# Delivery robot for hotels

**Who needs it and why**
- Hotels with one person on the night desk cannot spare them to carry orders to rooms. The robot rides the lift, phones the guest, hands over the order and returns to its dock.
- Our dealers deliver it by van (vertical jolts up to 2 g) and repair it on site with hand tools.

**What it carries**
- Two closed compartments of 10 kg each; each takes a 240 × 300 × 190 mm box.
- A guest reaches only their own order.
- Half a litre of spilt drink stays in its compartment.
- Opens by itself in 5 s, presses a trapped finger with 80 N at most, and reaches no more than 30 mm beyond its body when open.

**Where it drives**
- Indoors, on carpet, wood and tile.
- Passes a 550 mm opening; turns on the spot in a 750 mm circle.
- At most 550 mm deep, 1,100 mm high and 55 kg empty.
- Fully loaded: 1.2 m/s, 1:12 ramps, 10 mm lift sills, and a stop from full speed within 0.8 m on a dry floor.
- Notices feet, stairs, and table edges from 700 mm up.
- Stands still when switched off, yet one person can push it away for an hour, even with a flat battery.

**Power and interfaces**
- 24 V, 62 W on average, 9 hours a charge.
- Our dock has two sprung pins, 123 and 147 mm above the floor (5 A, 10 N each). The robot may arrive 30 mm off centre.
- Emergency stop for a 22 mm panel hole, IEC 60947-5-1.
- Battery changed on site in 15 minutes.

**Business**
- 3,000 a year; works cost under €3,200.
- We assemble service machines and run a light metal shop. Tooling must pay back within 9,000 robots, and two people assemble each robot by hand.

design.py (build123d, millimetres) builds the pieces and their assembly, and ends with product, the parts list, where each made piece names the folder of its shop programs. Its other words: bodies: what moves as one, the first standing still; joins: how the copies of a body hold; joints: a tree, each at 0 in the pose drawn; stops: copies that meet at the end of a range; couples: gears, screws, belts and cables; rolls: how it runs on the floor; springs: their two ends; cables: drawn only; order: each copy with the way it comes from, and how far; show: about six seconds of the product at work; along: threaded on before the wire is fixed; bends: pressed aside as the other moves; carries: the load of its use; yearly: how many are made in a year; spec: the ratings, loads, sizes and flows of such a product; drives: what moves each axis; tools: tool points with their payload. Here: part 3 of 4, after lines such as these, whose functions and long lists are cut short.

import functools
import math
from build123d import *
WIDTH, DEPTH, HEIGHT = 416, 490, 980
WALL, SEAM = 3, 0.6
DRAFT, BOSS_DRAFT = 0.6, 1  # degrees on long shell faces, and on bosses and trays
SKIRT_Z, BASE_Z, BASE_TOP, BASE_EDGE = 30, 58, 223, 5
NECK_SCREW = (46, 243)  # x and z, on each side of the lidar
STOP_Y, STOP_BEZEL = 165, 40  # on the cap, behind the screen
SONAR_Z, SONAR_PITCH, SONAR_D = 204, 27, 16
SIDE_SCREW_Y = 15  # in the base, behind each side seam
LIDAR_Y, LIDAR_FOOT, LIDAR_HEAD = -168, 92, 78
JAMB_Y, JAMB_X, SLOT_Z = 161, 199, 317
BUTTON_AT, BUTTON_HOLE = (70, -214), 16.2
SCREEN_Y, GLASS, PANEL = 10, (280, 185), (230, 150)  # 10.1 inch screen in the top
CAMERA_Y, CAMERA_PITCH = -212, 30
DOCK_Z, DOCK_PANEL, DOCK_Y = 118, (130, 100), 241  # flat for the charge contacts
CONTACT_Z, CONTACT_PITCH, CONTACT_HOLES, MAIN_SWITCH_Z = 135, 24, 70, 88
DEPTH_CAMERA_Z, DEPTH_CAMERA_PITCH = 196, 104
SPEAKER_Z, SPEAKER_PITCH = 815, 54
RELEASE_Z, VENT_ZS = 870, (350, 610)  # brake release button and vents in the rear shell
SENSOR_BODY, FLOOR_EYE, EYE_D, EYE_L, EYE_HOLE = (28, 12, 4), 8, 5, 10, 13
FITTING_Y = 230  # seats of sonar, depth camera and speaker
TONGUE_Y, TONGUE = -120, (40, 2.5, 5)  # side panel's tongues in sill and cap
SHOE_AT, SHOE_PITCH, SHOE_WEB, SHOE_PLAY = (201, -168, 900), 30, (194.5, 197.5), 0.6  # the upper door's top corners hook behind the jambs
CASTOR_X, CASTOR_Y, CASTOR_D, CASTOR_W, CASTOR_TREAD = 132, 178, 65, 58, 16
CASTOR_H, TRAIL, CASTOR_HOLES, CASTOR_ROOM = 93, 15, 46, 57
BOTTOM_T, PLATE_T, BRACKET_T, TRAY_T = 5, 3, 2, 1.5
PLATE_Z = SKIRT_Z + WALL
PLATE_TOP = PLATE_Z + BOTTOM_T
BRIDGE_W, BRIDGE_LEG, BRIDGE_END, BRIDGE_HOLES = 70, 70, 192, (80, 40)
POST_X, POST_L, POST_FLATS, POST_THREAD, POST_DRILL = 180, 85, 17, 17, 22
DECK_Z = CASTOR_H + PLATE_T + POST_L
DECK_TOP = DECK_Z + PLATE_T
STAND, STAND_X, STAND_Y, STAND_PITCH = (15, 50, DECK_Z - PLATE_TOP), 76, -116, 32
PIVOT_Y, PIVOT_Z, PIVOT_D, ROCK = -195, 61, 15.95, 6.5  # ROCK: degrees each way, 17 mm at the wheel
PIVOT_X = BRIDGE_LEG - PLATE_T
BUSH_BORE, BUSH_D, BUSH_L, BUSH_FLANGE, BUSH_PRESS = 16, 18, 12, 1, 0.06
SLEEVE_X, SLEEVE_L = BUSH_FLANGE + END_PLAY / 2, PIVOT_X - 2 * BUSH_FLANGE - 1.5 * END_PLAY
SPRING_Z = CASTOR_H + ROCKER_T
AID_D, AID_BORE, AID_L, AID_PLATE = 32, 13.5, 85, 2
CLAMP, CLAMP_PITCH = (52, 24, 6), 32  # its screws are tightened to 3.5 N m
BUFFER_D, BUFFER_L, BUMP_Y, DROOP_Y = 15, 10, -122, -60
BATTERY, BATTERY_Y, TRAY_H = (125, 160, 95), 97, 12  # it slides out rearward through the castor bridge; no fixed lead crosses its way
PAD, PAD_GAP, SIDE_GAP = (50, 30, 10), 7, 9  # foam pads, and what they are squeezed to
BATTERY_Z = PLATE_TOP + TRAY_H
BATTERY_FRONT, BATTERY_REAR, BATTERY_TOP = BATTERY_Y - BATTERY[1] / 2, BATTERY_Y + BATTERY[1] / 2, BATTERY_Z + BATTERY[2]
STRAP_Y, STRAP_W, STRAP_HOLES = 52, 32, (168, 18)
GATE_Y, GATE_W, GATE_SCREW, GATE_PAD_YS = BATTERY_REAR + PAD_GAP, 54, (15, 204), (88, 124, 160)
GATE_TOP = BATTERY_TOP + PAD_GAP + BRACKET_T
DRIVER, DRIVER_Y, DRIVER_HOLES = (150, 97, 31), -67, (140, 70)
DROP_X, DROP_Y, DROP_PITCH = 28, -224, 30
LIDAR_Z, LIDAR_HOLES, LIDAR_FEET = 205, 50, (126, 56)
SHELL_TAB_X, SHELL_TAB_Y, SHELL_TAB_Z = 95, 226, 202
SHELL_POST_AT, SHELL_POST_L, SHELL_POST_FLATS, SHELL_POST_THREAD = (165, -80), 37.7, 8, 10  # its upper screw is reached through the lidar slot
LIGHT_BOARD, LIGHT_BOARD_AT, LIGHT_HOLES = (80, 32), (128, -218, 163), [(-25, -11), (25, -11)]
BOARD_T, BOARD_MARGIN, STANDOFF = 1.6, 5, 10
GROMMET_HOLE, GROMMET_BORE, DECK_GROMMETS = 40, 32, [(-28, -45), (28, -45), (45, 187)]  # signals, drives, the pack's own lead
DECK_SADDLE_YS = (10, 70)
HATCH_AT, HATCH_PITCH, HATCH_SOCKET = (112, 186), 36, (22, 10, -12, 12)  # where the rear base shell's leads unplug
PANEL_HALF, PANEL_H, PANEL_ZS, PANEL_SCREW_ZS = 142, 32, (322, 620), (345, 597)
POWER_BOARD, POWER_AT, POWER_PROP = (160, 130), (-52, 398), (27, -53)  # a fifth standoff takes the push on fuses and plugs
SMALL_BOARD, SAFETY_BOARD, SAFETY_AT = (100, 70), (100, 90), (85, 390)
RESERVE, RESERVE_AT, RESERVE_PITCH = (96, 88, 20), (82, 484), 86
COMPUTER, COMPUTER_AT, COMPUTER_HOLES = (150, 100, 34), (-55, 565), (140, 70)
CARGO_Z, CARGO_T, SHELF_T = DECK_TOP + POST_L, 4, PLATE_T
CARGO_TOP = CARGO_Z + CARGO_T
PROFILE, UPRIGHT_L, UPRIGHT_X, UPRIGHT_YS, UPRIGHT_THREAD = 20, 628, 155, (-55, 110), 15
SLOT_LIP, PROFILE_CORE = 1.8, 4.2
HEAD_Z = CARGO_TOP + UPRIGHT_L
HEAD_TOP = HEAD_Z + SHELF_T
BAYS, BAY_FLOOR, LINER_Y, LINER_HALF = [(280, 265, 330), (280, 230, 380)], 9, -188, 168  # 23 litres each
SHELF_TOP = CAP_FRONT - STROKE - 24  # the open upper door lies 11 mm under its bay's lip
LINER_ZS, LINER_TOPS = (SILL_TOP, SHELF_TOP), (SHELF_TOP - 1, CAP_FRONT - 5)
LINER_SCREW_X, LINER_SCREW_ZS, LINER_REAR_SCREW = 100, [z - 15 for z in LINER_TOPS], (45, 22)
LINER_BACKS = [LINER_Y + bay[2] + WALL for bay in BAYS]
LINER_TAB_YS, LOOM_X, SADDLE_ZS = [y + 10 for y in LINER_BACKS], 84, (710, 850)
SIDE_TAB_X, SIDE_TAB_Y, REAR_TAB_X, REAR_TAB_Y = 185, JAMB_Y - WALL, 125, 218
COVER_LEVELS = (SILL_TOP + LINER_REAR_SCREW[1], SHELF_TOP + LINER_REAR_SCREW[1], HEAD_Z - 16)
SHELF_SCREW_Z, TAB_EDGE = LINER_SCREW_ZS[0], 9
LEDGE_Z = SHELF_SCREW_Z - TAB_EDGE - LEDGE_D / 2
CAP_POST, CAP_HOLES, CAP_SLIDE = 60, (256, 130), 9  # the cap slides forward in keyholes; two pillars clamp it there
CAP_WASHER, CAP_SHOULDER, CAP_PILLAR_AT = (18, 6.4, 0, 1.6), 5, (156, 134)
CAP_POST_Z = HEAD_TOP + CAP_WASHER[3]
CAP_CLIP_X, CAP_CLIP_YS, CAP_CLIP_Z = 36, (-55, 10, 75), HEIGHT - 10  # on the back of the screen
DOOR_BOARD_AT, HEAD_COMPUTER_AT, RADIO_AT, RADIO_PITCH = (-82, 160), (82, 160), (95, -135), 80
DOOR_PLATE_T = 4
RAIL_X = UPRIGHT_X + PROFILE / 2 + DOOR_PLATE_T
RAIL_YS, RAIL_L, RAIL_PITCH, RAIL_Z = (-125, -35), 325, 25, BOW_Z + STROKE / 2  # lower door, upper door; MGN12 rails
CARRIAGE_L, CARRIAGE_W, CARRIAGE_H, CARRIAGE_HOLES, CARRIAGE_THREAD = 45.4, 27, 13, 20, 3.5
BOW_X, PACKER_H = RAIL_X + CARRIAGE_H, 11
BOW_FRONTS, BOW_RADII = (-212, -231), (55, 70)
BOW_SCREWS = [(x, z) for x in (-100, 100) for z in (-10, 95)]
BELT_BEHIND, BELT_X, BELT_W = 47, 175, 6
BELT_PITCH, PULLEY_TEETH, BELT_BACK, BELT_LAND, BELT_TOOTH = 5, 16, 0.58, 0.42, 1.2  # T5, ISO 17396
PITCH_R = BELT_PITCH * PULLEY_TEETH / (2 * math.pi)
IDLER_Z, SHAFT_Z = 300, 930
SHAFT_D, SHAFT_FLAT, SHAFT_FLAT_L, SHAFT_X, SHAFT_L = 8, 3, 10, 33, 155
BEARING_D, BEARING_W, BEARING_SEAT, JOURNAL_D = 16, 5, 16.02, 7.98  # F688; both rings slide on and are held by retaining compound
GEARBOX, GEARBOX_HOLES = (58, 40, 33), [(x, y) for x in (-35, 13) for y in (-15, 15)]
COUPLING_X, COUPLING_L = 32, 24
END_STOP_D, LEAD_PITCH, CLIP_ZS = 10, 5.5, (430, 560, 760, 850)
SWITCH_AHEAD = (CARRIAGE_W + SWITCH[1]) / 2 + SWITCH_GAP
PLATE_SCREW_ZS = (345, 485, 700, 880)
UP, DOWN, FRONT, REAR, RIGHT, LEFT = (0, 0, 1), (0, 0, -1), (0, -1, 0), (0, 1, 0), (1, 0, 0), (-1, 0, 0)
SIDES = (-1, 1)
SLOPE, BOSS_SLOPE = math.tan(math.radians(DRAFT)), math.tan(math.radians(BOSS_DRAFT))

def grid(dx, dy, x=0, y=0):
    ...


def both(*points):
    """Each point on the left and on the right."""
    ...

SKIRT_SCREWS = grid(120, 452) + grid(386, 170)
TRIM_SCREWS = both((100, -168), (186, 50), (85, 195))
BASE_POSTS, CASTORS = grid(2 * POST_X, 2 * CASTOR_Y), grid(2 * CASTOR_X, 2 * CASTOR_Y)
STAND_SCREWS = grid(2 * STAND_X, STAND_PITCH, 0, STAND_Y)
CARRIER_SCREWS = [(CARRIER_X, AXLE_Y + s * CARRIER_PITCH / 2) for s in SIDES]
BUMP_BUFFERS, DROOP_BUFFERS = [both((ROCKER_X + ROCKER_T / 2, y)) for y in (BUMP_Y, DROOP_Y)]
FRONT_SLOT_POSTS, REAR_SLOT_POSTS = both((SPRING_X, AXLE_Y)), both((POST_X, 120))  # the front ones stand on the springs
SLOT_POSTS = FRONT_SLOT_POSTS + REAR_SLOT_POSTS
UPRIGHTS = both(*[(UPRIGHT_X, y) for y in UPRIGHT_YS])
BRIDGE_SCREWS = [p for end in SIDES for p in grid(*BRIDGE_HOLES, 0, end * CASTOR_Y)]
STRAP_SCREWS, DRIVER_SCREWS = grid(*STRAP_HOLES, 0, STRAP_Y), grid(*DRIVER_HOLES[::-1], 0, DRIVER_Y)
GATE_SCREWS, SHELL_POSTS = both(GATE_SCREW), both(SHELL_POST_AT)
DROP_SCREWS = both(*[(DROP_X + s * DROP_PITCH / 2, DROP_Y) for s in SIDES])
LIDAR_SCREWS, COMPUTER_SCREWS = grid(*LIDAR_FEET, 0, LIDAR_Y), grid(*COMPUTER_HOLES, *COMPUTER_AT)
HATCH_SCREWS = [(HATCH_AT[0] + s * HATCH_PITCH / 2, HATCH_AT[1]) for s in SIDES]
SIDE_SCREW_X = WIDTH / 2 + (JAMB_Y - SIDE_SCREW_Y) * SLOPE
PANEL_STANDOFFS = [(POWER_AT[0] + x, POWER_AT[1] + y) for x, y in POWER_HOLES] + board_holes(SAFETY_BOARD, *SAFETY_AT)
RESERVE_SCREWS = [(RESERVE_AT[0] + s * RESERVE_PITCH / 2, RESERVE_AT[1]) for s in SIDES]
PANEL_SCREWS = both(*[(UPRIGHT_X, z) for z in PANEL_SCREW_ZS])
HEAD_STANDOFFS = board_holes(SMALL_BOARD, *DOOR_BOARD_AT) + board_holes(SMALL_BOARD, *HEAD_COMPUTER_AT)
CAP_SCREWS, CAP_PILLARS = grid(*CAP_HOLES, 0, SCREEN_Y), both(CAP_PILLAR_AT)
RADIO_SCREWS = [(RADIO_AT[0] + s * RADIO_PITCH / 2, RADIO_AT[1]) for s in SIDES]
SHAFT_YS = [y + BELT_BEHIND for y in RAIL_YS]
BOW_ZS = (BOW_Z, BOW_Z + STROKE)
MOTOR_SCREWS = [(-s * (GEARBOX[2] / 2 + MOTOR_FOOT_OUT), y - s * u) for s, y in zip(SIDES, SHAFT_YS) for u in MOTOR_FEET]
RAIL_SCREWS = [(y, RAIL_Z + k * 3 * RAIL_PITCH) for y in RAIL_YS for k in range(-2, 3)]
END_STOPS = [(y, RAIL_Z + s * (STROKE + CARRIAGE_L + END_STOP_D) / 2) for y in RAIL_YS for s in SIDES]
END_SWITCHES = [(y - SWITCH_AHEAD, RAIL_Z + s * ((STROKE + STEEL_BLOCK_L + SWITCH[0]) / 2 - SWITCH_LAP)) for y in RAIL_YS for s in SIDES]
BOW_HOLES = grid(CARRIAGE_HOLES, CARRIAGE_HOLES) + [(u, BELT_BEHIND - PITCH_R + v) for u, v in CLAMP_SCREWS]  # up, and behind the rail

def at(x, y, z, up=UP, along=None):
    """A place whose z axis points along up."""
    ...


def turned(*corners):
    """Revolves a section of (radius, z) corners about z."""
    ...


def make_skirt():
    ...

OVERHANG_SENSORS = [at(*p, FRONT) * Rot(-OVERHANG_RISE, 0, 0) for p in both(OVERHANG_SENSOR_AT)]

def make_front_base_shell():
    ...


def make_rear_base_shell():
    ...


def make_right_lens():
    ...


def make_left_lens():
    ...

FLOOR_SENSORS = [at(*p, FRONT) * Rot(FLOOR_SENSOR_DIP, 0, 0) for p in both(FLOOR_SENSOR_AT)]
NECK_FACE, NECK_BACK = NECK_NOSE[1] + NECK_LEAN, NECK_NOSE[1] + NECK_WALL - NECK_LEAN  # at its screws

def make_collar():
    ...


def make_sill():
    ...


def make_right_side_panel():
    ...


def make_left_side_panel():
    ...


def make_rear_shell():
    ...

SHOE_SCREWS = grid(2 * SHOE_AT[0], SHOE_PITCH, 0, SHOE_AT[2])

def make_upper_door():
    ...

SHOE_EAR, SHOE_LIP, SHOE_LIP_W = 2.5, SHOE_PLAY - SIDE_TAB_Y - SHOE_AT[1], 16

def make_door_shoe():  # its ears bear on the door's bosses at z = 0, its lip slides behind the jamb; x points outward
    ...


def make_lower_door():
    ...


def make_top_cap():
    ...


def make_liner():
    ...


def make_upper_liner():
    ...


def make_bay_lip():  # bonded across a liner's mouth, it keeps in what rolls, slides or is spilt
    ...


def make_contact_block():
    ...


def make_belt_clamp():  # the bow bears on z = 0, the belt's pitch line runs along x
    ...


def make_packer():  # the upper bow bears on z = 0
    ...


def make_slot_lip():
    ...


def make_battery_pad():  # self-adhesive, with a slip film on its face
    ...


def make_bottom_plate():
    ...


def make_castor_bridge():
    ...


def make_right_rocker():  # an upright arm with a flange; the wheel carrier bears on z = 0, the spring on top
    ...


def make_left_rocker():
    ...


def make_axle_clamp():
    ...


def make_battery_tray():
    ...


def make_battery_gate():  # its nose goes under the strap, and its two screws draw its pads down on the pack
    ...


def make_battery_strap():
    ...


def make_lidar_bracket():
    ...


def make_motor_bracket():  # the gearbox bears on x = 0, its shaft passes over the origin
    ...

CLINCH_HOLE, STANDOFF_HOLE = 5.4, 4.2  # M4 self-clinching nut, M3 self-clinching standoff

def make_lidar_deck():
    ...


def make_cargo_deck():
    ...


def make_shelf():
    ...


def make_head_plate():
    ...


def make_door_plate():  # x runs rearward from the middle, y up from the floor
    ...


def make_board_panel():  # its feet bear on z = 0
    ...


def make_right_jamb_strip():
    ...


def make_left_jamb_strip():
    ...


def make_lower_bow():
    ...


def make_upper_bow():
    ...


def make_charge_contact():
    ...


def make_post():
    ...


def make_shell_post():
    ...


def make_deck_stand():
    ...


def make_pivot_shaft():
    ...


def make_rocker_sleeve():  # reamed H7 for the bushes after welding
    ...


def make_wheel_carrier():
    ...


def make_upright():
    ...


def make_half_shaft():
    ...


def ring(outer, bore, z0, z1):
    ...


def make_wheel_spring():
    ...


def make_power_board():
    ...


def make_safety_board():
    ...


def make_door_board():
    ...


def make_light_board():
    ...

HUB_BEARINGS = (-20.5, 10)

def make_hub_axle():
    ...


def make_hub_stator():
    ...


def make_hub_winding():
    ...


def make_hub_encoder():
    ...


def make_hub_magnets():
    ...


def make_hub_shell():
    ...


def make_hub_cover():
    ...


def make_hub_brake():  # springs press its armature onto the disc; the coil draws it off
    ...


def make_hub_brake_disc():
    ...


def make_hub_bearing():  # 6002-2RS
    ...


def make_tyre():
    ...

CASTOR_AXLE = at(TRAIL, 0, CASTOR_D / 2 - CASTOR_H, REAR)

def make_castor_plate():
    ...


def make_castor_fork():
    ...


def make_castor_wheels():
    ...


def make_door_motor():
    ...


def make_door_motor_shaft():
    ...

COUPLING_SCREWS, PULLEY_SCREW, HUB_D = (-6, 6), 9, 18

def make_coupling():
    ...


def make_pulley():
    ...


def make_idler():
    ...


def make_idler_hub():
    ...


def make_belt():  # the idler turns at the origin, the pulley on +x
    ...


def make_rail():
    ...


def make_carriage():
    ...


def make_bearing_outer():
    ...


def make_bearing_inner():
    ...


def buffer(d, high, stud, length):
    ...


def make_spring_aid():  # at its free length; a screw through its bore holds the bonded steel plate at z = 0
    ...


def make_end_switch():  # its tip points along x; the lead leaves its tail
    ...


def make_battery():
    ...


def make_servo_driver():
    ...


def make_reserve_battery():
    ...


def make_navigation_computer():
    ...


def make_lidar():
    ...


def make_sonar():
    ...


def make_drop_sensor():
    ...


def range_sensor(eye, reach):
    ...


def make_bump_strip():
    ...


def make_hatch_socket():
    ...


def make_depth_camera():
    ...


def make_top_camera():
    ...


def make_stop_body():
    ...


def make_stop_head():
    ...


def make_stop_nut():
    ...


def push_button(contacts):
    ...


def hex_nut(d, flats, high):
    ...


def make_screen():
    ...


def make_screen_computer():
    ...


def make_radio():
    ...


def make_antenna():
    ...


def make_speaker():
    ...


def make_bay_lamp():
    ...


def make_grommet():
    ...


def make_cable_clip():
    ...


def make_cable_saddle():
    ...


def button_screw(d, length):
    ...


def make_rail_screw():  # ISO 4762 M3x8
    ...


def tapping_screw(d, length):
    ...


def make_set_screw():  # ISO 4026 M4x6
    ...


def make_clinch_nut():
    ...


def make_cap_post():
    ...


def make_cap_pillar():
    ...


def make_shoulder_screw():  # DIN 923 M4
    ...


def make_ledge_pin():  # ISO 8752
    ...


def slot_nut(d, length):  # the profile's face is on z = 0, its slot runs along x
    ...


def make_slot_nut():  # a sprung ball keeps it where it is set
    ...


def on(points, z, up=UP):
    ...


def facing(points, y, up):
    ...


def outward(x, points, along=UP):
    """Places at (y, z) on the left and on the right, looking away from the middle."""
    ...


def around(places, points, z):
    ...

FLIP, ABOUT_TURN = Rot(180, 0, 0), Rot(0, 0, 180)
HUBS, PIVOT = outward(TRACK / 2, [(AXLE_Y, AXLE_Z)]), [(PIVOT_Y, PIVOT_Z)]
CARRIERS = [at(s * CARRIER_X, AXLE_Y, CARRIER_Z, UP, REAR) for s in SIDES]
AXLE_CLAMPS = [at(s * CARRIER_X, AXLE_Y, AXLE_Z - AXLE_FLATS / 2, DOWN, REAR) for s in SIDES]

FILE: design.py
SLEEVES = outward(SLEEVE_X, PIVOT)
SWIVELS = [at(x, y, CASTOR_H, UP, REAR) for x, y in CASTORS]
BOARD_PANEL = at(0, UPRIGHT_YS[1] + PROFILE / 2, 0, REAR, LEFT)
PANEL_UNDER, NAVIGATION_AT = PANEL_H - BRACKET_T, BOARD_PANEL * Pos(*COMPUTER_AT, PANEL_H) * ABOUT_TURN
STOP_AT = at(0, STOP_Y, HEIGHT)
LIGHT_BOARDS = [at(x, y + BOARD_T, z, FRONT) for x, y, z in both(LIGHT_BOARD_AT)]
REAR_LIGHT_BOARDS = [ABOUT_TURN * place for place in LIGHT_BOARDS]
BUTTONS = {"main": at(0, DOCK_Y, MAIN_SWITCH_Z, REAR), "wake": at(*BUTTON_AT, HEIGHT), "release": at(0, DEPTH / 2, RELEASE_Z, REAR)}
DOOR_MOTORS = [at(-s * GEARBOX[2] / 2, y, SHAFT_Z, (-s, 0, 0), (0, -s, 0)) for s, y in zip(SIDES, SHAFT_YS)]
SHAFTS, IDLERS = [(y, SHAFT_Z) for y in SHAFT_YS], [(y, IDLER_Z) for y in SHAFT_YS]
DOORS = ("lower door", "upper door")
PLATE_SCREWS = [(UPRIGHT_YS[0], z) for z in PLATE_SCREW_ZS]
SHELF_NUTS = [p * FLIP for p in outward(UPRIGHT_X - PROFILE / 2, [(y, SHELF_SCREW_Z) for y in UPRIGHT_YS])]
LINERS = [Pos(0, LINER_Y, z) for z in LINER_ZS]
LAMP_Y = 60  # behind the compartment's mouth
ANTENNA_XS, ANTENNA_Z = (-140, 0, 140), 944  # behind the upper liner's flange, so that the cap comes off without them
SHOES = [at(*p, REAR, (s, 0, 0)) for s, p in zip(SIDES, both(SHOE_AT))]
PAD_Z = BATTERY_Z + 20


def cover_nuts(t, z):
    return facing(both((SIDE_TAB_X, z)), SIDE_TAB_Y - t, FRONT) + facing(both((REAR_TAB_X, z)), REAR_TAB_Y - t, FRONT)


def leg_screws(door, points):
    return outward(BOW_X + door * PACKER_H + BRACKET_T, [(RAIL_YS[door] + v, BOW_ZS[door] + u) for u, v in points])


PLACES = {
    "Post": {"base": on(BASE_POSTS, DECK_Z - POST_L), "slot": on(SLOT_POSTS, DECK_TOP)},
    "Bush": {"rocker": [end for place in SLEEVES for end in (place * FLIP, place * Pos(0, 0, SLEEVE_L))]},
    "Buffer": {"deck": on(BUMP_BUFFERS, DECK_Z, DOWN), "floor": on(DROOP_BUFFERS, PLATE_TOP)},
    "Wheel spring": {"rocker": on(FRONT_SLOT_POSTS, SPRING_Z)},
    "Spring aid": {"deck": on(FRONT_SLOT_POSTS, DECK_Z, DOWN)},
    "Battery pad": {"tray": [at(0, BATTERY_FRONT - PAD_GAP, PAD_Z, REAR)], "strap": [p * FLIP for p in outward(BATTERY[0] / 2 + SIDE_GAP, [(STRAP_Y, BATTERY_Z + BATTERY[2] / 2)])],
                    "gate": [at(0, GATE_Y, PAD_Z, FRONT), *on([(0, y) for y in GATE_PAD_YS], BATTERY_TOP + PAD_GAP, DOWN)]},
    "Carriage": {door: outward(RAIL_X, [p]) for door, p in zip(DOORS, zip(RAIL_YS, BOW_ZS))},
    "Rail": {door: outward(RAIL_X, [(y, RAIL_Z)]) for door, y in zip(DOORS, RAIL_YS)},
    "Belt clamp": {door: [at(s * BOW_X, y - PITCH_R, z, (s, 0, 0), (0, 0, -s)) for s in SIDES] for door, y, z in zip(DOORS, SHAFT_YS, BOW_ZS)},
    "Half shaft": {door: outward(SHAFT_X, [p]) for door, p in zip(DOORS, SHAFTS)},
    "Coupling": {door: outward(COUPLING_X, [p]) for door, p in zip(DOORS, SHAFTS)},
    "Pulley": {door: outward(BELT_X, [p]) for door, p in zip(DOORS, SHAFTS)},
    **dict.fromkeys(("Bearing outer", "Bearing inner"), {door: outward(RAIL_X - BEARING_W, [p]) for door, p in zip(DOORS, SHAFTS)}),
    **dict.fromkeys(("Idler", "Idler hub", "Belt"), {door: outward(BELT_X, [p]) for door, p in zip(DOORS, IDLERS)}),
    "Set screw": {door: on(both((BELT_X + PULLEY_SCREW, y), *[(COUPLING_X + u, y) for u in COUPLING_SCREWS]), SHAFT_Z + SHAFT_FLAT + 6) for door, y in zip(DOORS, SHAFT_YS)},
    "End stop": {"plate": outward(RAIL_X, END_STOPS)},
    "End switch": {"plate": [at(-RAIL_X, y, z, LEFT, UP if z < RAIL_Z else DOWN) for y, z in END_SWITCHES]},
    "Door shoe": {"upper door": SHOES},
    "Button nut": {name: [place * Pos(0, 0, -WALL) * FLIP] for name, place in BUTTONS.items()},

    "Clinch nut": {"deck": on(LIDAR_SCREWS + HATCH_SCREWS, DECK_Z, DOWN) + facing(both((SHELL_TAB_X, SHELL_TAB_Z)), SHELL_TAB_Y - PLATE_T, FRONT)
                   + on(BUMP_BUFFERS, DECK_TOP) + [p * FLIP for p in outward(SIDE_SCREW_X - WALL - 0.1 - PLATE_T, [(SIDE_SCREW_Y, SHELL_TAB_Z)])],
                   "panel": [p * FLIP for p in around([BOARD_PANEL], COMPUTER_SCREWS + RESERVE_SCREWS, PANEL_UNDER)],
                   "neck": facing(both(NECK_SCREW), NECK_BACK + BRACKET_T, REAR),
                   "cargo": cover_nuts(CARGO_T, COVER_LEVELS[0]),
                   "shelf": cover_nuts(SHELF_T, COVER_LEVELS[1]) + facing(both((LINER_SCREW_X, SHELF_SCREW_Z)), LINER_Y + WALL + SHELF_T, REAR),
                   "head": cover_nuts(SHELF_T, COVER_LEVELS[2]) + on(MOTOR_SCREWS + RADIO_SCREWS, HEAD_Z, DOWN)
                   + facing(both((LINER_SCREW_X, LINER_SCREW_ZS[1])), LINER_Y + WALL + SHELF_T, REAR)},
    "Standoff": {"panel": around([BOARD_PANEL], PANEL_STANDOFFS, PANEL_UNDER), "head": on(HEAD_STANDOFFS, HEAD_Z)},
    "Slot nut": {"shelf": SHELF_NUTS, "plate": outward(UPRIGHT_X + PROFILE / 2, PLATE_SCREWS),
                 "panel": [p * Rot(0, 0, 90) for p in around([BOARD_PANEL], PANEL_SCREWS, 0)]},
    "Ledge pin": {"shelf": [p * FLIP for p in outward(UPRIGHT_X - PROFILE / 2 - SHELF_T + 0.4, [(y, LEDGE_Z) for y in UPRIGHT_YS])]},
    "Idler nut": {"idler": outward(RAIL_X - DOOR_PLATE_T + SLOT_LIP, IDLERS)},
    "Cap post": {"cap": on(CAP_SCREWS, CAP_POST_Z)},
    "Cap washer": {"cap": on(CAP_SCREWS, CAP_POST_Z, DOWN)},
    "Shoulder screw": {"cap": on(CAP_SCREWS, CAP_POST_Z, DOWN)},
    "Cap pillar": {"cap": on(CAP_PILLARS, HEAD_TOP)},
    "Insert": {"cap": on(CAP_PILLARS, HEAD_TOP + CAP_POST, DOWN)},
    "Shell post": {"deck": on(SHELL_POSTS, DECK_TOP)},
    "Washer": {"plate": outward(RAIL_X, PLATE_SCREWS)},
    "Cable clip": {"plate": [at(-RAIL_X, y - SWITCH_AHEAD - LEAD_PITCH / 2, z, LEFT) for y in RAIL_YS for z in CLIP_ZS],
                   "cap": [at(CAP_CLIP_X, y, CAP_CLIP_Z, DOWN, REAR) for y in CAP_CLIP_YS]},
    "Cable saddle": {"trunk": [at(s * LOOM_X, LINER_BACKS[1], z, REAR, UP) for s in SIDES for z in SADDLE_ZS],
                     "deck": [at(x, y, DECK_TOP, UP, REAR) for x, _ in DECK_GROMMETS[:2] for y in DECK_SADDLE_YS]},
    "Rail screw": {"plate": outward(RAIL_X + 3.5, RAIL_SCREWS)},
    "Screw M3x6": {"drop": on(DROP_SCREWS, PLATE_TOP + 2), "panel": around([BOARD_PANEL], PANEL_STANDOFFS, PANEL_UNDER + STANDOFF + BOARD_T),
                   "head": on(HEAD_STANDOFFS, HEAD_Z + STANDOFF + BOARD_T)},
    "Screw M3x5": {"lower door": leg_screws(0, BOW_HOLES[:4])},
    "Screw M3x8": {"lidar": on(grid(LIDAR_HOLES, LIDAR_HOLES, 0, LIDAR_Y), LIDAR_Z - BRACKET_T, DOWN),
                   "contact": facing(grid(CONTACT_HOLES, CONTACT_PITCH, 0, CONTACT_Z), DOCK_Y - WALL, FRONT)},
    "Screw M3x12": {"plate": outward(RAIL_X + 8, END_SWITCHES)[:len(END_SWITCHES)]},
    "Screw M3x16": {"upper door": leg_screws(1, BOW_HOLES[:4])},
    "Screw M4x6": {"driver": on(DRIVER_SCREWS, PLATE_TOP + 2)},
    "Screw M4x8": {"skirt": on(SKIRT_SCREWS, SKIRT_Z, DOWN), "strap": on(STRAP_SCREWS, PLATE_TOP + 2 * TRAY_T),
                   "liner": facing(both(*[(LINER_SCREW_X, z) for z in LINER_SCREW_ZS]), LINER_Y, FRONT), "deck": on(LIDAR_SCREWS + HATCH_SCREWS, DECK_TOP + BRACKET_T),
                   "computer": around([BOARD_PANEL], COMPUTER_SCREWS + RESERVE_SCREWS, PANEL_H + 2), "panel": around([BOARD_PANEL], PANEL_SCREWS, BRACKET_T),
                   "shelf": around(SHELF_NUTS, [(0, 0)], SHELF_T), "bracket": on(MOTOR_SCREWS, HEAD_TOP + BRACKET_T), "radio": on(RADIO_SCREWS, HEAD_TOP + 2),
                   "neck": facing(both(NECK_SCREW), NECK_FACE, FRONT),
                   **{door: around([place], GEARBOX_HOLES, BRACKET_T) for door, place in zip(DOORS, DOOR_MOTORS)}},
    "Screw M4x10": {"base": facing(both((SHELL_TAB_X, SHELL_TAB_Z)), SHELL_TAB_Y + WALL, REAR), "plate": outward(RAIL_X + 0.8, PLATE_SCREWS),
                    "post": on(SHELL_POSTS, DECK_Z, DOWN), "nose": on(SHELL_POSTS, DECK_TOP + SHELL_POST_L + WALL + 0.05), "gate": on(GATE_SCREWS, PLATE_TOP + PLATE_T + BRACKET_T),
                    "side": facing(both(*[(SIDE_TAB_X, z) for z in COVER_LEVELS]), JAMB_Y, REAR), "cap": on(CAP_SCREWS, CAP_POST_Z + CAP_POST + WALL),
                    "flank": outward(SIDE_SCREW_X, [(SIDE_SCREW_Y, SHELL_TAB_Z)]), "pillar": on(CAP_PILLARS, HEAD_Z, DOWN),
                    "rear": facing(both(*[(REAR_TAB_X, z) for z in COVER_LEVELS]), REAR_TAB_Y + WALL, REAR)},
    "Screw M5x8": {"bridge": on(BRIDGE_SCREWS, PLATE_TOP + PLATE_T), "castor": around(SWIVELS, grid(CASTOR_HOLES, CASTOR_HOLES), PLATE_T)},
    "Screw M5x12": {"cargo": on(UPRIGHTS, CARGO_Z, DOWN), "head": on(UPRIGHTS, HEAD_TOP)},
    "Screw M5x20": {"idler": outward(BELT_X + 6, IDLERS)},
    "Screw M6x16": {"stand": on(STAND_SCREWS, PLATE_Z, DOWN), "wing": on(BASE_POSTS, CASTOR_H, DOWN), "slot": on(REAR_SLOT_POSTS, DECK_Z, DOWN),
                    "deck": on(BASE_POSTS + STAND_SCREWS, DECK_TOP), "cargo": on(SLOT_POSTS, CARGO_TOP), "pivot": outward(BRIDGE_LEG, PIVOT)},
    "Screw M6x20": {"axle": around(AXLE_CLAMPS, both((CLAMP_PITCH / 2, 0)), CLAMP[2]), "rocker": on(both(*CARRIER_SCREWS), SPRING_Z),
                    "slot": on(FRONT_SLOT_POSTS, DECK_Z - AID_PLATE, DOWN)},
    "Tapping screw 2.9x9.5": {"sonar": facing(both((SONAR_PITCH + 3, SONAR_Z)), BOARD_T - FITTING_Y, REAR),
                              "light": [p * FLIP for p in around(LIGHT_BOARDS + REAR_LIGHT_BOARDS, LIGHT_HOLES, 0)],
                              "depth": facing(both((DEPTH_CAMERA_PITCH / 2, DEPTH_CAMERA_Z)), FITTING_Y - BOARD_T, FRONT),
                              "camera": on(both((CAMERA_PITCH / 2, CAMERA_Y)), HEIGHT - 12 - BOARD_T, DOWN), "lower door": leg_screws(0, BOW_HOLES[4:]),
                              "shoe": facing(SHOE_SCREWS, SHOE_AT[1] + SHOE_EAR, REAR)},
    "Tapping screw 2.9x22": {"upper door": leg_screws(1, BOW_HOLES[4:])},
    "Tapping screw 3.5x9.5": {"speaker": facing(grid(SPEAKER_PITCH, SPEAKER_PITCH, 0, SPEAKER_Z), FITTING_Y - 2, FRONT),
                              **{door: facing([(x, z + u) for x, u in BOW_SCREWS], y + BRACKET_T, REAR) for door, y, z in zip(DOORS, BOW_FRONTS, BOW_ZS)}},
    "Tapping screw 3.5x13": {"liner": [p for t, y, z in zip((CARGO_T, SHELF_T), LINER_TAB_YS, COVER_LEVELS) for p in facing(both((LINER_REAR_SCREW[0], z)), y + t, REAR)]},
    "Tapping screw 3.5x16": {"trim": on(TRIM_SCREWS, CARGO_TOP + WALL)},
}


def placed(piece, shape):
    return [place * shape for places in PLACES[piece].values() for place in places]


def each(places, shape):
    return [place * shape for place in places]


def make_bush():  # flanged polymer bush, sold oversize for an H7 bore
    r = (BUSH_D + BUSH_PRESS) / 2
    with BuildPart() as bush:
        turned((BUSH_BORE / 2, -BUSH_L + 1), (BUSH_D / 2 - 0.3, -BUSH_L + 1), (r, -BUSH_L + 1.8), (r, 0), (12, 0), (12, BUSH_FLANGE), (BUSH_BORE / 2, BUSH_FLANGE))
    return bush.part


if __name__ == "__main__":
    assembly = Compound(children=[
        Pos(0, 0, PLATE_Z) * make_bottom_plate(),  # Bottom plate-1
        *each(on([(0, CASTOR_Y), (0, -CASTOR_Y)], PLATE_TOP), make_castor_bridge()),  # Castor bridge
        *each(SWIVELS, make_castor_plate()),  # Castor plate
        *each(SWIVELS, make_castor_fork()),  # Castor fork
        *each([p * CASTOR_AXLE for p in SWIVELS], make_castor_wheels()),  # Castor wheels
        *placed("Post", make_post()),  # Post
        *each(on(both((STAND_X, STAND_Y)), PLATE_TOP), make_deck_stand()),  # Deck stand
        at(-PIVOT_X, PIVOT_Y, PIVOT_Z, RIGHT) * make_pivot_shaft(),  # Pivot shaft-1
        Pos(0, 0, CASTOR_H) * make_left_rocker(),  # Left rocker-1
        Pos(0, 0, CASTOR_H) * make_right_rocker(),  # Right rocker-1
        *each(SLEEVES, make_rocker_sleeve()),  # Rocker sleeve
        *placed("Buffer", buffer(BUFFER_D, BUFFER_L, 4, 10)),  # Buffer
        *placed("Wheel spring", make_wheel_spring()),  # Wheel spring
        *placed("Spring aid", make_spring_aid()),  # Spring aid
        *each(CARRIERS, make_wheel_carrier()),  # Wheel carrier
        *placed("Bush", make_bush()),  # Bush
        *each(AXLE_CLAMPS, make_axle_clamp()),  # Axle clamp
        *each(HUBS, make_hub_axle()),  # Hub axle
        *each(HUBS, make_hub_stator()),  # Hub stator
        *each(HUBS, make_hub_winding()),  # Hub winding
        *each(HUBS, make_hub_encoder()),  # Hub encoder
        *each(HUBS, make_hub_brake()),  # Hub brake
        *each(HUBS, make_hub_brake_disc()),  # Hub brake disc
        *each(HUBS, make_hub_magnets()),  # Hub magnets
        *each(HUBS, make_hub_shell()),  # Hub shell
        *each(HUBS, make_hub_cover()),  # Hub cover
        *each([p * Pos(0, 0, z) for z in HUB_BEARINGS for p in HUBS], make_hub_bearing()),  # Hub bearing
        *each(HUBS, make_tyre()),  # Tyre
        Pos(0, 0, PLATE_TOP) * make_battery_tray(),  # Battery tray-1
        Pos(0, BATTERY_Y, BATTERY_Z) * make_battery(),  # Battery-1
        Pos(0, STRAP_Y, PLATE_TOP + TRAY_T) * make_battery_strap(),  # Battery strap-1
        Pos(0, 0, PLATE_TOP + PLATE_T) * make_battery_gate(),  # Battery gate-1
        *placed("Battery pad", make_battery_pad()),  # Battery pad
        at(0, DRIVER_Y, PLATE_TOP, UP, REAR) * make_servo_driver(),  # Servo driver-1
        *each(on(both((DROP_X, DROP_Y)), PLATE_TOP), make_drop_sensor()),  # Drop sensor
        Pos(0, 0, DECK_Z) * make_lidar_deck(),  # Lidar deck-1
        *each(on(DECK_GROMMETS, DECK_Z), make_grommet()),  # Grommet
        Pos(*HATCH_AT, DECK_TOP) * make_hatch_socket(),  # Hatch socket-1
        Pos(0, LIDAR_Y, DECK_TOP) * make_lidar_bracket(),  # Lidar bracket-1
        Pos(0, LIDAR_Y, LIDAR_Z) * make_lidar(),  # Lidar-1
        BOARD_PANEL * make_board_panel(),  # Board panel-1
        NAVIGATION_AT * make_navigation_computer(),  # Navigation computer-1
        BOARD_PANEL * Pos(*POWER_AT, PANEL_UNDER + STANDOFF) * make_power_board(),  # Power board-1
        BOARD_PANEL * Pos(*SAFETY_AT, PANEL_UNDER + STANDOFF) * make_safety_board(),  # Safety board-1
        BOARD_PANEL * Pos(*RESERVE_AT, PANEL_H) * make_reserve_battery(),  # Reserve battery-1
        Location() * make_front_base_shell(),  # Front base shell-1
        *each([Location(), ABOUT_TURN], make_left_lens()),  # Left lens
        *each([Location(), ABOUT_TURN], make_right_lens()),  # Right lens
        *each(LIGHT_BOARDS + REAR_LIGHT_BOARDS, make_light_board()),  # Light board
        at(0, -FITTING_Y, SONAR_Z, FRONT) * make_sonar(),  # Sonar-1
        STOP_AT * make_stop_body(),  # Stop body-1
        STOP_AT * make_stop_head(),  # Stop head-1
        STOP_AT * Pos(0, 0, -WALL) * make_stop_nut(),  # Stop nut-1
        ABOUT_TURN * make_rear_base_shell(),  # Rear base shell-1
        at(0, DOCK_Y, CONTACT_Z, REAR) * make_contact_block(),  # Contact block-1
        *each(facing([(0, CONTACT_Z + s * CONTACT_PITCH / 2) for s in SIDES], DOCK_Y + 2, REAR), make_charge_contact()),  # Charge contact
        at(0, FITTING_Y, DEPTH_CAMERA_Z, REAR) * make_depth_camera(),  # Depth camera-1
        Location() * make_skirt(),  # Skirt-1
        Location() * make_collar(),  # Collar-1
        *each(FLOOR_SENSORS, range_sensor(FLOOR_EYE, WALL)),  # Floor sensor
        *each(OVERHANG_SENSORS, range_sensor(EYE_D, EYE_L)),  # Overhang sensor
        Location() * make_bump_strip(),  # Bump strip-1
        Pos(0, 0, CARGO_Z) * make_cargo_deck(),  # Cargo deck-1
        Location() * make_sill(),  # Sill-1
        *each(on(UPRIGHTS, CARGO_TOP), make_upright()),  # Upright
        *placed("Ledge pin", make_ledge_pin()),  # Ledge pin
        Pos(0, 0, SHELF_TOP - SHELF_T) * make_shelf(),  # Shelf-1
        Pos(0, 0, HEAD_Z) * make_head_plate(),  # Head plate-1
        *each([at(x, 0, 0, RIGHT, REAR) for x in (-RAIL_X, RAIL_X - DOOR_PLATE_T)], make_door_plate()),  # Door plate
        *placed("Rail", make_rail()),  # Rail
        *placed("Carriage", make_carriage()),  # Carriage
        *placed("End stop", buffer(END_STOP_D, 11, 3, DOOR_PLATE_T)),  # End stop
        *placed("End switch", make_end_switch()),  # End switch
        *each([at(-s * GEARBOX[2] / 2, y, HEAD_TOP, UP, (-s, 0, 0)) for s, y in zip(SIDES, SHAFT_YS)], make_motor_bracket()),  # Motor bracket
        *each(DOOR_MOTORS, make_door_motor()),  # Door motor
        *each([p * Rot(0, 0, 90) for p in DOOR_MOTORS], make_door_motor_shaft()),  # Door motor shaft
        *placed("Coupling", make_coupling()),  # Coupling
        *placed("Half shaft", make_half_shaft()),  # Half shaft
        *placed("Bearing outer", make_bearing_outer()),  # Bearing outer
        *placed("Bearing inner", make_bearing_inner()),  # Bearing inner
        *placed("Pulley", make_pulley()),  # Pulley
        *placed("Idler", make_idler()),  # Idler
        *placed("Idler hub", make_idler_hub()),  # Idler hub
        *placed("Belt", make_belt()),  # Belt
        *placed("Belt clamp", make_belt_clamp()),  # Belt clamp
        *each([at(s * (BOW_X + PACKER_H), RAIL_YS[1], BOW_ZS[1], (s, 0, 0), (0, 0, -s)) for s in SIDES], make_packer()),  # Packer
        Pos(0, 0, BOW_ZS[0]) * make_lower_bow(),  # Lower bow-1
        Pos(0, 0, BOW_ZS[1]) * make_upper_bow(),  # Upper bow-1
        Location() * make_lower_door(),  # Lower door-1
        Location() * make_upper_door(),  # Upper door-1
        *placed("Door shoe", make_door_shoe()),  # Door shoe
        LINERS[0] * make_liner(),  # Liner-1
        LINERS[1] * make_upper_liner(),  # Upper liner-1
        *each(LINERS, make_bay_lip()),  # Bay lip
        *each([p * Pos(0, 0, BAY_FLOOR + bay[1]) * Rot(-BOSS_DRAFT, 0, 0) * Pos(0, LAMP_Y, 0) for p, bay in zip(LINERS, BAYS)], make_bay_lamp()),  # Bay lamp
        Pos(*DOOR_BOARD_AT, HEAD_Z + STANDOFF) * make_door_board(),  # Door board-1
        Pos(*HEAD_COMPUTER_AT, HEAD_Z + STANDOFF) * make_screen_computer(),  # Screen computer-1
        Pos(*RADIO_AT, HEAD_TOP) * make_radio(),  # Radio-1
        Location() * make_left_side_panel(),  # Left side panel-1
        Location() * make_right_side_panel(),  # Right side panel-1
        Location() * make_left_jamb_strip(),  # Left jamb strip-1
        Location() * make_right_jamb_strip(),  # Right jamb strip-1
        *each([at(s * JAMB_X, -SIDE_TAB_Y, SLOT_Z, (-BOSS_SLOPE, s, 0), UP) * Pos(0, 0, min(s, 0)) for s in SIDES], make_slot_lip()),  # Slot lip
        ABOUT_TURN * make_rear_shell(),  # Rear shell-1
        at(0, FITTING_Y, SPEAKER_Z, REAR) * make_speaker(),  # Speaker-1
        Location() * make_top_cap(),  # Top cap-1
        Pos(0, SCREEN_Y, HEIGHT - 2) * make_screen(),  # Screen-1
        Pos(0, CAMERA_Y, HEIGHT - 12) * make_top_camera(),  # Top camera-1
        *each([at(x, LINER_Y + WALL, ANTENNA_Z, FRONT, UP) for x in ANTENNA_XS], make_antenna()),  # Antenna
        BUTTONS["main"] * push_button(3),  # Main switch-1
        BUTTONS["wake"] * push_button(2),  # Wake button-1
        BUTTONS["release"] * push_button(2),  # Release button-1
        *placed("Button nut", hex_nut(16, 18, 3)),  # Button nut
        *placed("Clinch nut", make_clinch_nut()),  # Clinch nut
        *placed("Standoff", ring(STANDOFF_HOLE, 3, 0, STANDOFF)),  # Standoff
        *placed("Slot nut", make_slot_nut()),  # Slot nut
        *placed("Idler nut", slot_nut(5, 10)),  # Idler nut
        *placed("Insert", ring(5, 4, -8, 0)),  # Insert
        *placed("Cap pillar", make_cap_pillar()),  # Cap pillar
        *placed("Cap washer", ring(*CAP_WASHER)),  # Cap washer
        *placed("Cap post", make_cap_post()),  # Cap post
        *placed("Shoulder screw", make_shoulder_screw()),  # Shoulder screw
        *placed("Shell post", make_shell_post()),  # Shell post
        *placed("Washer", ring(9, 4.3, 0, 0.8)),  # Washer
        *placed("Cable clip", make_cable_clip()),  # Cable clip
        *placed("Cable saddle", make_cable_saddle()),  # Cable saddle
        *placed("Set screw", make_set_screw()),  # Set screw
        *placed("Rail screw", make_rail_screw()),  # Rail screw
        *placed("Screw M3x5", button_screw(3, 5)),  # Screw M3x5
        *placed("Screw M3x6", button_screw(3, 6)),  # Screw M3x6
        *placed("Screw M3x8", button_screw(3, 8)),  # Screw M3x8
        *placed("Screw M3x12", button_screw(3, 12)),  # Screw M3x12
        *placed("Screw M3x16", button_screw(3, 16)),  # Screw M3x16
        *placed("Screw M4x6", button_screw(4, 6)),  # Screw M4x6
        *placed("Screw M4x8", button_screw(4, 8)),  # Screw M4x8
        *placed("Screw M4x10", button_screw(4, 10)),  # Screw M4x10
        *placed("Screw M5x8", button_screw(5, 8)),  # Screw M5x8
        *placed("Screw M5x12", button_screw(5, 12)),  # Screw M5x12
        *placed("Screw M5x20", button_screw(5, 20)),  # Screw M5x20
        *placed("Screw M6x16", button_screw(6, 16)),  # Screw M6x16
        *placed("Screw M6x20", button_screw(6, 20)),  # Screw M6x20
        *placed("Tapping screw 2.9x9.5", tapping_screw(2.9, 9.5)),  # Tapping screw 2.9x9.5
        *placed("Tapping screw 2.9x22", tapping_screw(2.9, 22)),  # Tapping screw 2.9x22
        *placed("Tapping screw 3.5x9.5", tapping_screw(3.5, 9.5)),  # Tapping screw 3.5x9.5
        *placed("Tapping screw 3.5x13", tapping_screw(3.5, 13)),  # Tapping screw 3.5x13
        *placed("Tapping screw 3.5x16", tapping_screw(3.5, 16)),  # Tapping screw 3.5x16
    ])


# ---------------------------------------------------------------- names of copies, and steps of assembly
def numbered(piece, *numbers):
    return [f"{piece}-{n}" for n in numbers]


def located(piece, purpose, side=0, end=0):
    """Names and places of the copies that serve a purpose, on one side or at one end if given."""
    every = [(key, place) for key, places in PLACES[piece].items() for place in places]
    return [(f"{piece}-{n}", p) for n, (key, p) in enumerate(every, 1) if key == purpose and p.position.X * side >= 0 and p.position.Y * end >= 0]


def named(piece, purpose, side=0, end=0):
    return [name for name, _ in located(piece, purpose, side, end)]


def put(copies, way=None, travel=40):
    return {"put": [copies] if isinstance(copies, str) else copies, **({"from": way, "travel": travel} if way else {})}


def fit(piece, purpose, side=0, end=0, travel=28, way=1):
    """Steps that bring copies in along their own axes."""
    ways = {}
    for name, place in located(piece, purpose, side, end):
        ways.setdefault(tuple(round(way * v) for v in place.z_axis.direction), []).append(name)
    return [put(names, axis, travel) for axis, names in ways.items()]


def group(name, steps, way=UP, travel=200, path=None):
    return [{"group": name, "steps": steps}, {"put": ["@" + name], "path": path} if path else put("@" + name, way, travel)]


HANDS = {"left": (-1, 1), "right": (1, 2)}  # side, and the number of its copies
HUB_FIXED = ("Hub axle", "Hub stator", "Hub winding", "Hub encoder", "Hub brake")
HUB_TURNING = ("Hub shell", "Hub magnets", "Hub cover", "Hub brake disc", "Hub bearing", "Tyre")
LINER_NAMES = ("Liner-1", "Upper liner-1")


def hub_parts(pieces, n):
    return [f"{piece}-{n}" for piece in pieces] + [f"Hub bearing-{n + 2}"] * ("Hub bearing" in pieces)


def put_castor(n):
    return put([f"Castor {part}-{n}" for part in ("plate", "fork", "wheels")], DOWN, 100)


def chassis_order():
    steps = [put("Bottom plate-1"), *fit("Buffer", "floor")]
    for n, end in ((1, 1), (2, -1)):
        steps += group(f"bridge {n}", [put(f"Castor bridge-{n}"), *fit("Post", "base", end=end), *fit("Screw M6x16", "wing", end=end)])
    steps += [*fit("Screw M5x8", "bridge"), put("Servo driver-1", UP, 160), *fit("Screw M4x6", "driver"), put(numbered("Drop sensor", 1, 2), UP), *fit("Screw M3x6", "drop")]
    for part in ("tray", "strap"):
        steps += group(part, [put(f"Battery {part}-1"), *fit("Battery pad", part)])
    steps += fit("Screw M4x8", "strap")
    bogie = [put("Pivot shaft-1")]
    for hand, (s, n) in HANDS.items():
        out = (s, 0, 0)
        rocker = [put(f"{hand.title()} rocker-1"), put(f"Rocker sleeve-{n}", out, 100), *fit("Bush", "rocker", s),
                  put(f"Wheel carrier-{n}", DOWN), *fit("Screw M6x20", "rocker", s), put(hub_parts(HUB_FIXED + HUB_TURNING, n), DOWN, 100),
                  put(f"Axle clamp-{n}", DOWN), *fit("Screw M6x20", "axle", s)]
        bogie += group(f"{hand} rocker", rocker, out, 130)
    steps += group("bogie", bogie) + fit("Screw M6x16", "pivot") + [put_castor(n) for n in range(1, 5)] + fit("Screw M5x8", "castor")
    steps += [put(numbered("Deck stand", 1, 2), UP), *fit("Screw M6x16", "stand"), *fit("Wheel spring", "rocker")]
    steps += group("deck", [put("Lidar deck-1"), *fit("Clinch nut", "deck"), *fit("Buffer", "deck"), put([*numbered("Grommet", 1, 2, 3), "Hatch socket-1"], UP),
                            *fit("Post", "slot"), *fit("Screw M6x16", "slot"), *fit("Spring aid", "deck"), *fit("Screw M6x20", "slot", travel=110),
                            *fit("Shell post", "deck"), *fit("Screw M4x10", "post"), *fit("Cable saddle", "deck")])
    steps += fit("Screw M6x16", "deck") + group("lidar", [put("Lidar bracket-1"), *fit("Clinch nut", "neck"), put("Lidar-1", UP), *fit("Screw M3x8", "lidar")])
    return steps + fit("Screw M4x8", "deck")


def shell_path(end):
    return [[0, 20 * end, 0], [0, 280 * end, -280 * SLOPE]]


def base_shell_order():
    steps = [put("Skirt-1", DOWN, 100), *fit("Screw M4x8", "skirt"), put("Bump strip-1", FRONT, 260)]
    steps += group("base front", [put("Front base shell-1"), put(["Left lens-1", "Right lens-1"], FRONT, 100),
                                 put("Sonar-1", REAR), *fit("Tapping screw 2.9x9.5", "sonar"),
                                 {"put": numbered("Overhang sensor", 1, 2), "path": [OVERHANG_SENSORS[0].z_axis.direction * -30]},
                                 put(numbered("Light board", 1, 2), REAR), *fit("Tapping screw 2.9x9.5", "light", end=-1)], path=shell_path(-1))
    return steps + fit("Screw M4x10", "nose")

def battery_order():
    """The battery goes in last, the way it is changed: over the skirt, then down and forward under its strap."""
    steps = [{"put": ["Battery-1"], "path": [[0, 54, 0], [0, 0, 19], [0, 220, 0]]}]
    steps += group("gate", [put("Battery gate-1"), *fit("Battery pad", "gate")], path=[[0, 20, 0], [0, 0, 6], [0, 220, 0]])
    steps[-1]["turn"] = {"at": [0, STRAP_Y + STRAP_W / 2, GATE_TOP], "axis": RIGHT, "angle": 8}  # hooked under the strap, then levered down
    steps += fit("Screw M4x10", "gate")
    steps += group("base rear", [put("Rear base shell-1"), put("Contact block-1", REAR), put(numbered("Charge contact", 1, 2), REAR), *fit("Screw M3x8", "contact"),
                                 put("Main switch-1", REAR), *fit("Button nut", "main", travel=40), put("Depth camera-1", FRONT), *fit("Tapping screw 2.9x9.5", "depth"),
                                 put(["Left lens-2", "Right lens-2"], REAR, 100), put(numbered("Light board", 3, 4), FRONT), *fit("Tapping screw 2.9x9.5", "light", end=1)],
                   path=shell_path(1))
    return steps + fit("Screw M4x10", "base") + fit("Screw M4x10", "flank")


def column_order():
    steps = group("collar", [put("Collar-1"), put(numbered("Floor sensor", 1, 2), tuple(-FLOOR_SENSORS[0].z_axis.direction))], UP, 100) + fit("Screw M4x8", "neck", travel=150)
    steps += group("cargo deck", [put("Cargo deck-1"), *fit("Clinch nut", "cargo"), put(numbered("Upright", 1, 2, 3, 4), UP), *fit("Screw M5x12", "cargo")])
    steps += [*fit("Screw M6x16", "cargo"), put("Sill-1", UP, 700), *fit("Tapping screw 3.5x16", "trim"), *fit("Ledge pin", "shelf")]
    steps += [put(list(pair), UP, 700) for purpose in PLACES["Slot nut"] for pair in zip(*[named("Slot nut", purpose, s) for s in SIDES])]
    steps += group("shelf", [put("Shelf-1"), *fit("Clinch nut", "shelf")], UP, 350) + fit("Screw M4x8", "shelf")
    steps += group("head plate", [put("Head plate-1"), *fit("Clinch nut", "head"), *fit("Standoff", "head", way=-1)]) + fit("Screw M5x12", "head")
    for hand, (s, n) in HANDS.items():
        plate, out = [put(f"Door plate-{n}")], (s, 0, 0)
        for door in DOORS:
            plate += [put(named("Bearing outer", door, s) + named("Bearing inner", door, s), (-s, 0, 0)), put(named("Rail", door, s) + named("Carriage", door, s), out)]
        slid = {named("Carriage", door, s)[0]: [0, 0, -e * 27] for door, e in zip(DOORS, SIDES)}
        plate += [{**step, "aside": slid} for step in fit("Rail screw", "plate", s)]
        plate += [step for piece in ("End stop", "End switch", "Screw M3x12", "Cable clip") for step in fit(piece, "plate", s)]
        plate += [put(named("Idler hub", door, s) + named("Idler", door, s), out) for door in DOORS] + fit("Screw M5x20", "idler", s) + fit("Idler nut", "idler", s, way=-1)
        steps += group(f"{hand} door plate", plate, out, 100) + fit("Washer", "plate", s) + fit("Screw M4x10", "plate", s)
    for n, door in enumerate(DOORS, 1):
        steps += group(f"{door} motor", [put(f"Motor bracket-{n}"), put([f"Door motor-{n}", f"Door motor shaft-{n}"], (SIDES[n - 1], 0, 0)), *fit("Screw M4x8", door)])
    steps += fit("Screw M4x8", "bracket")
    for door in DOORS:  # the endless belts are looped over the pulleys with the idlers slack
        steps += [*fit("Coupling", door), *fit("Half shaft", door, travel=170), *fit("Pulley", door), *fit("Set screw", door), {"put": named("Belt", door), "in_place": "wound"}]
    steps += [put(["Door board-1", "Screen computer-1", "Radio-1"], UP), *fit("Screw M3x6", "head"), *fit("Screw M4x8", "radio")]
    steps += group("board panel", [put("Board panel-1"), *fit("Clinch nut", "panel"), *fit("Standoff", "panel", way=-1),
                                   put(["Power board-1", "Safety board-1", "Navigation computer-1", "Reserve battery-1"], REAR),
                                   *fit("Screw M3x6", "panel"), *fit("Screw M4x8", "computer")], REAR)
    return steps + fit("Screw M4x8", "panel")


def cover_order():
    steps = []
    for n, name in enumerate(LINER_NAMES, 1):
        antennas = [put(numbered("Antenna", 1, 2, 3), REAR, 20)] * (n == 2)
        steps += group(f"liner {n}", [put(name), {"put": [f"Bay lamp-{n}"], "path": [[0, 0, -20], [0, -100, 0]]}, put(f"Bay lip-{n}", FRONT), *antennas],
                       path=[[0, -0.5, 0.3], [0, -420, 0]])
    steps += fit("Screw M4x8", "liner") + fit("Tapping screw 3.5x13", "liner") + fit("Cable saddle", "trunk")
    for door, title, screws in zip(DOORS, ("Lower", "Upper"), (("Screw M3x5", "Tapping screw 2.9x9.5"), ("Screw M3x16", "Tapping screw 2.9x22"))):
        steps += fit("Belt clamp", door) + [put(f"Packer-{n}", (s, 0, 0)) for s, n in HANDS.values() if title == "Upper"]
        shoes = fit("Door shoe", door) + fit("Tapping screw 2.9x9.5", "shoe") * (title == "Upper")
        steps += group(door, [put(f"{title} door-1"), put(f"{title} bow-1", REAR, 100), *fit("Tapping screw 3.5x9.5", door), *shoes], FRONT, 300)
        steps += [step for piece in screws for step in fit(piece, door)]
    for hand, (s, n) in HANDS.items():
        steps += group(f"{hand} side", [put(f"{hand.title()} side panel-1"), put(f"Slot lip-{n}", (-s, 0.1, 0)), put(f"{hand.title()} jamb strip-1", (-s, 0, 0))],
                       path=[[0, 0, TONGUE[2] + 1], [60 * s, 0, 0]])
    steps += fit("Screw M4x10", "side")
    steps += group("cap", [put("Top cap-1"), put("Top camera-1", DOWN, 70), *fit("Tapping screw 2.9x9.5", "camera"),
                           put(["Stop body-1", "Stop head-1"], UP, 80), put("Stop nut-1", DOWN, 50),
                           put("Wake button-1", UP), *fit("Button nut", "wake", travel=40), *fit("Cap post", "cap", way=-1), *fit("Screw M4x10", "cap"),
                           *fit("Cap washer", "cap"), *fit("Shoulder screw", "cap"), *fit("Insert", "cap"), *fit("Cap pillar", "cap", way=-1), put("Screen-1", UP),
                           *fit("Cable clip", "cap")],
                   path=[[0, CAP_SLIDE, 0], [0, 0, 200]])
    steps[-1]["aside"] = {name: [0, 0, -2 * BELT_PITCH] for name in BODIES["upper door"]}  # the door is run down off the cap's pins
    steps += fit("Screw M4x10", "pillar")
    steps += group("back", [put("Rear shell-1"), put("Speaker-1", FRONT), *fit("Tapping screw 3.5x9.5", "speaker"),
                            put("Release button-1", REAR), *fit("Button nut", "release", travel=40)], REAR)
    return steps + fit("Screw M4x10", "rear")


# ---------------------------------------------------------------- pieces
WHITE, BLACK_STEEL, ALUMINIUM = "#f2f2f2 plastic", "black paint", "aluminium"


def made(material, finish, *names):
    return {name: {"folder": name.lower().replace(" ", "_"), "material": material, "finish": finish} for name in names}


def bought(name, material, finish, grams, *threads, **more):
    return {"bought": name, "material": material, "finish": finish, "grams": grams, **({"threads": list(threads)} if threads else {}), **more}


def thread(d, start, end, male=False, pitch=None):
    return {"male": male, "d": d, "pitch": pitch or {3: 0.5, 4: 0.7, 5: 0.8}[d], "from": start, "to": end}


def tapped(d, points, z0, z1):
    return [thread(d, (x, y, z0), (x, y, z1)) for x, y in points]


HUB_MOTOR = "servo hub motor 5.5 inch, 24 V 150 W, 5 N m, 1024-line encoder, spring-applied 5 N m brake"
CASTOR = "twin-wheel castor 65, tapped plate 60 x 60, 40 kg"
DOOR_MOTOR = "worm gear motor 24 V 60 rpm, 1 N m at 0.7 A, 58 x 40, two 8 mm shafts, Hall encoder"
RAIL = "profile rail and carriage miniature 12, long, 325 long, 3.72 kN"
IDLER = "idler pulley T5, 16 teeth, 6 mm belt, on ball bearings, bore 5"
STOP_BUTTON = "emergency stop button 22 mm, low 30 mm head, twist release, 2 NC"
BARREL = thread(16, (0, 0, -15), (0, 0, -0.5), True, 1)

PIECES = {
    **made("PC-ABS", WHITE, "Skirt", "Front base shell", "Rear base shell"),
    **made("ABS", WHITE, "Collar", "Sill", "Left side panel", "Right side panel", "Rear shell", "Upper door", "Lower door", "Top cap"),
    **made("ABS", "#b9bdc2 plastic", "Liner", "Upper liner", "Bay lip"),
    **made("PC", "#cfe6ff plastic", "Left lens", "Right lens"),
    **made("PC-ABS V0", "black plastic", "Contact block"),
    **made("acetal (POM)", "black plastic", "Belt clamp", "Packer", "Door shoe"),
    **made("mild steel S235", "zinc steel", "Bottom plate", "Castor bridge", "Left rocker", "Right rocker"),
    **made("structural steel S355", "zinc steel", "Axle clamp", "Rocker sleeve"),
    **made("spring steel", "blackened steel", "Wheel spring"),
    **made("steel DC01", BLACK_STEEL, "Battery tray", "Battery strap", "Battery gate", "Lidar bracket", "Motor bracket", "Lower bow", "Upper bow",
           "Left jamb strip", "Right jamb strip"),
    **made("aluminium 5052-H32", ALUMINIUM, "Lidar deck", "Cargo deck", "Shelf", "Head plate", "Door plate", "Board panel"),
    **made("aluminium 6061-T6", ALUMINIUM, "Post", "Shell post", "Wheel carrier", "Deck stand"),
    **made("aluminium 6063-T6", ALUMINIUM, "Upright"),
    **made("stainless steel 303", "stainless steel", "Pivot shaft", "Half shaft"),
    **made("rubber EPDM", "black rubber", "Slot lip"),
    **made("foam", "black rubber", "Battery pad"),
    **made("brass C260", "nickel", "Charge contact"),
    **made("FR4", "green plastic", "Power board", "Safety board", "Door board"),
    **made("FR4", "white plastic", "Light board"),
    "Hub axle": bought(HUB_MOTOR, "steel", "steel", 95),
    "Hub brake": bought(HUB_MOTOR, "steel", "zinc steel", 580),
    "Hub brake disc": bought(HUB_MOTOR, "steel", "steel", 60),
    "Hub stator": bought(HUB_MOTOR, "steel", "steel", 740),
    "Hub winding": bought(HUB_MOTOR, "copper", "copper", 400),
    "Hub encoder": bought(HUB_MOTOR, "FR4", "green plastic", 10),
    "Hub magnets": bought(HUB_MOTOR, "steel", "nickel", 390),
    "Hub shell": bought(HUB_MOTOR, "aluminium", "black paint", 220),
    "Hub cover": bought(HUB_MOTOR, "aluminium", "black paint", 110),
    "Hub bearing": bought(HUB_MOTOR, "steel", "steel", 30),
    "Tyre": bought(HUB_MOTOR, "rubber", "black rubber", 210),
    "Castor plate": bought(CASTOR, "steel", "zinc steel", 200, *tapped(5, grid(CASTOR_HOLES, CASTOR_HOLES), 0, -5)),
    "Castor fork": bought(CASTOR, "pa6", "dark grey plastic", 90),
    "Castor wheels": bought(CASTOR, "pa6", "#b4b8bc plastic", 120),
    "Bush": bought("flanged polymer bush 16 x 18 x 12", "pa6", "dark grey plastic", 1.2),
    "Buffer": bought("rubber buffer 15 x 10 with M4 stud", "rubber", "black rubber", 5, thread(4, (0, 0, 0), (0, 0, -10), True)),
    "Spring aid": bought("hollow buffer of cellular polyurethane 32 x 85 on a steel plate, 14 N/mm", "foam", "#d9b25c plastic", 38),
    "Door motor": bought(DOOR_MOTOR, "zinc alloy", "nickel", 400, *tapped(4, GEARBOX_HOLES, 0, -7)),
    "Door motor shaft": bought(DOOR_MOTOR, "steel", "steel", 24),
    "Coupling": bought("helical beam coupling 8 x 8, 18 x 24, 1 N m", "aluminium", ALUMINIUM, 13, *[thread(4, (SHAFT_D / 2, 0, z), (HUB_D / 2, 0, z)) for z in COUPLING_SCREWS]),
    "Pulley": bought("timing pulley T5, 16 teeth, 6 mm belt, bore 8", "aluminium", ALUMINIUM, 15, thread(4, (SHAFT_D / 2, 0, PULLEY_SCREW), (HUB_D / 2, 0, PULLEY_SCREW))),
    "Idler": bought(IDLER, "aluminium", ALUMINIUM, 12),
    "Idler hub": bought(IDLER, "steel", "steel", 5),
    "Belt": bought("timing belt T5, 6 wide, endless, 1340 long, 268 teeth", "rubber", "black rubber", 20, flexible=True),
    "Rail": bought(RAIL, "bearing steel", "ground steel", 211),
    "Carriage": bought(RAIL, "bearing steel", "ground steel", 54, *tapped(3, grid(CARRIAGE_HOLES, CARRIAGE_HOLES), CARRIAGE_H, CARRIAGE_H - CARRIAGE_THREAD)),
    "Bearing outer": bought("flanged ball bearing F688-ZZ, 8 x 16 x 5", "bearing steel", "steel", 3),
    "Bearing inner": bought("flanged ball bearing F688-ZZ, 8 x 16 x 5", "bearing steel", "steel", 1.5),
    "End stop": bought("rubber buffer 10 x 11 with M3 stud", "rubber", "black rubber", 2, thread(3, (0, 0, 0), (0, 0, -DOOR_PLATE_T), True)),
    "End switch": bought("inductive proximity switch 8 x 8 x 26, side sensing 3 from its tip, range 1.5, 12 V NPN", "PBT", "#e08a1e plastic", 8),
    "Battery": bought("lithium battery pack 25.2 V 24 Ah with protection board and thermistor", "lithium cells", "#1f6fd0 plastic", 3800),
    "Reserve battery": bought("lithium primary battery pack 27 V 1.5 Ah, 9 x CR123A, with thermistor protection", "lithium cells", "black plastic", 190),
    "Servo driver": bought("dual hub servo driver 24 V, 2 x 15 A, 30 A peak, CAN, enable input", "aluminium", "black paint", 450),
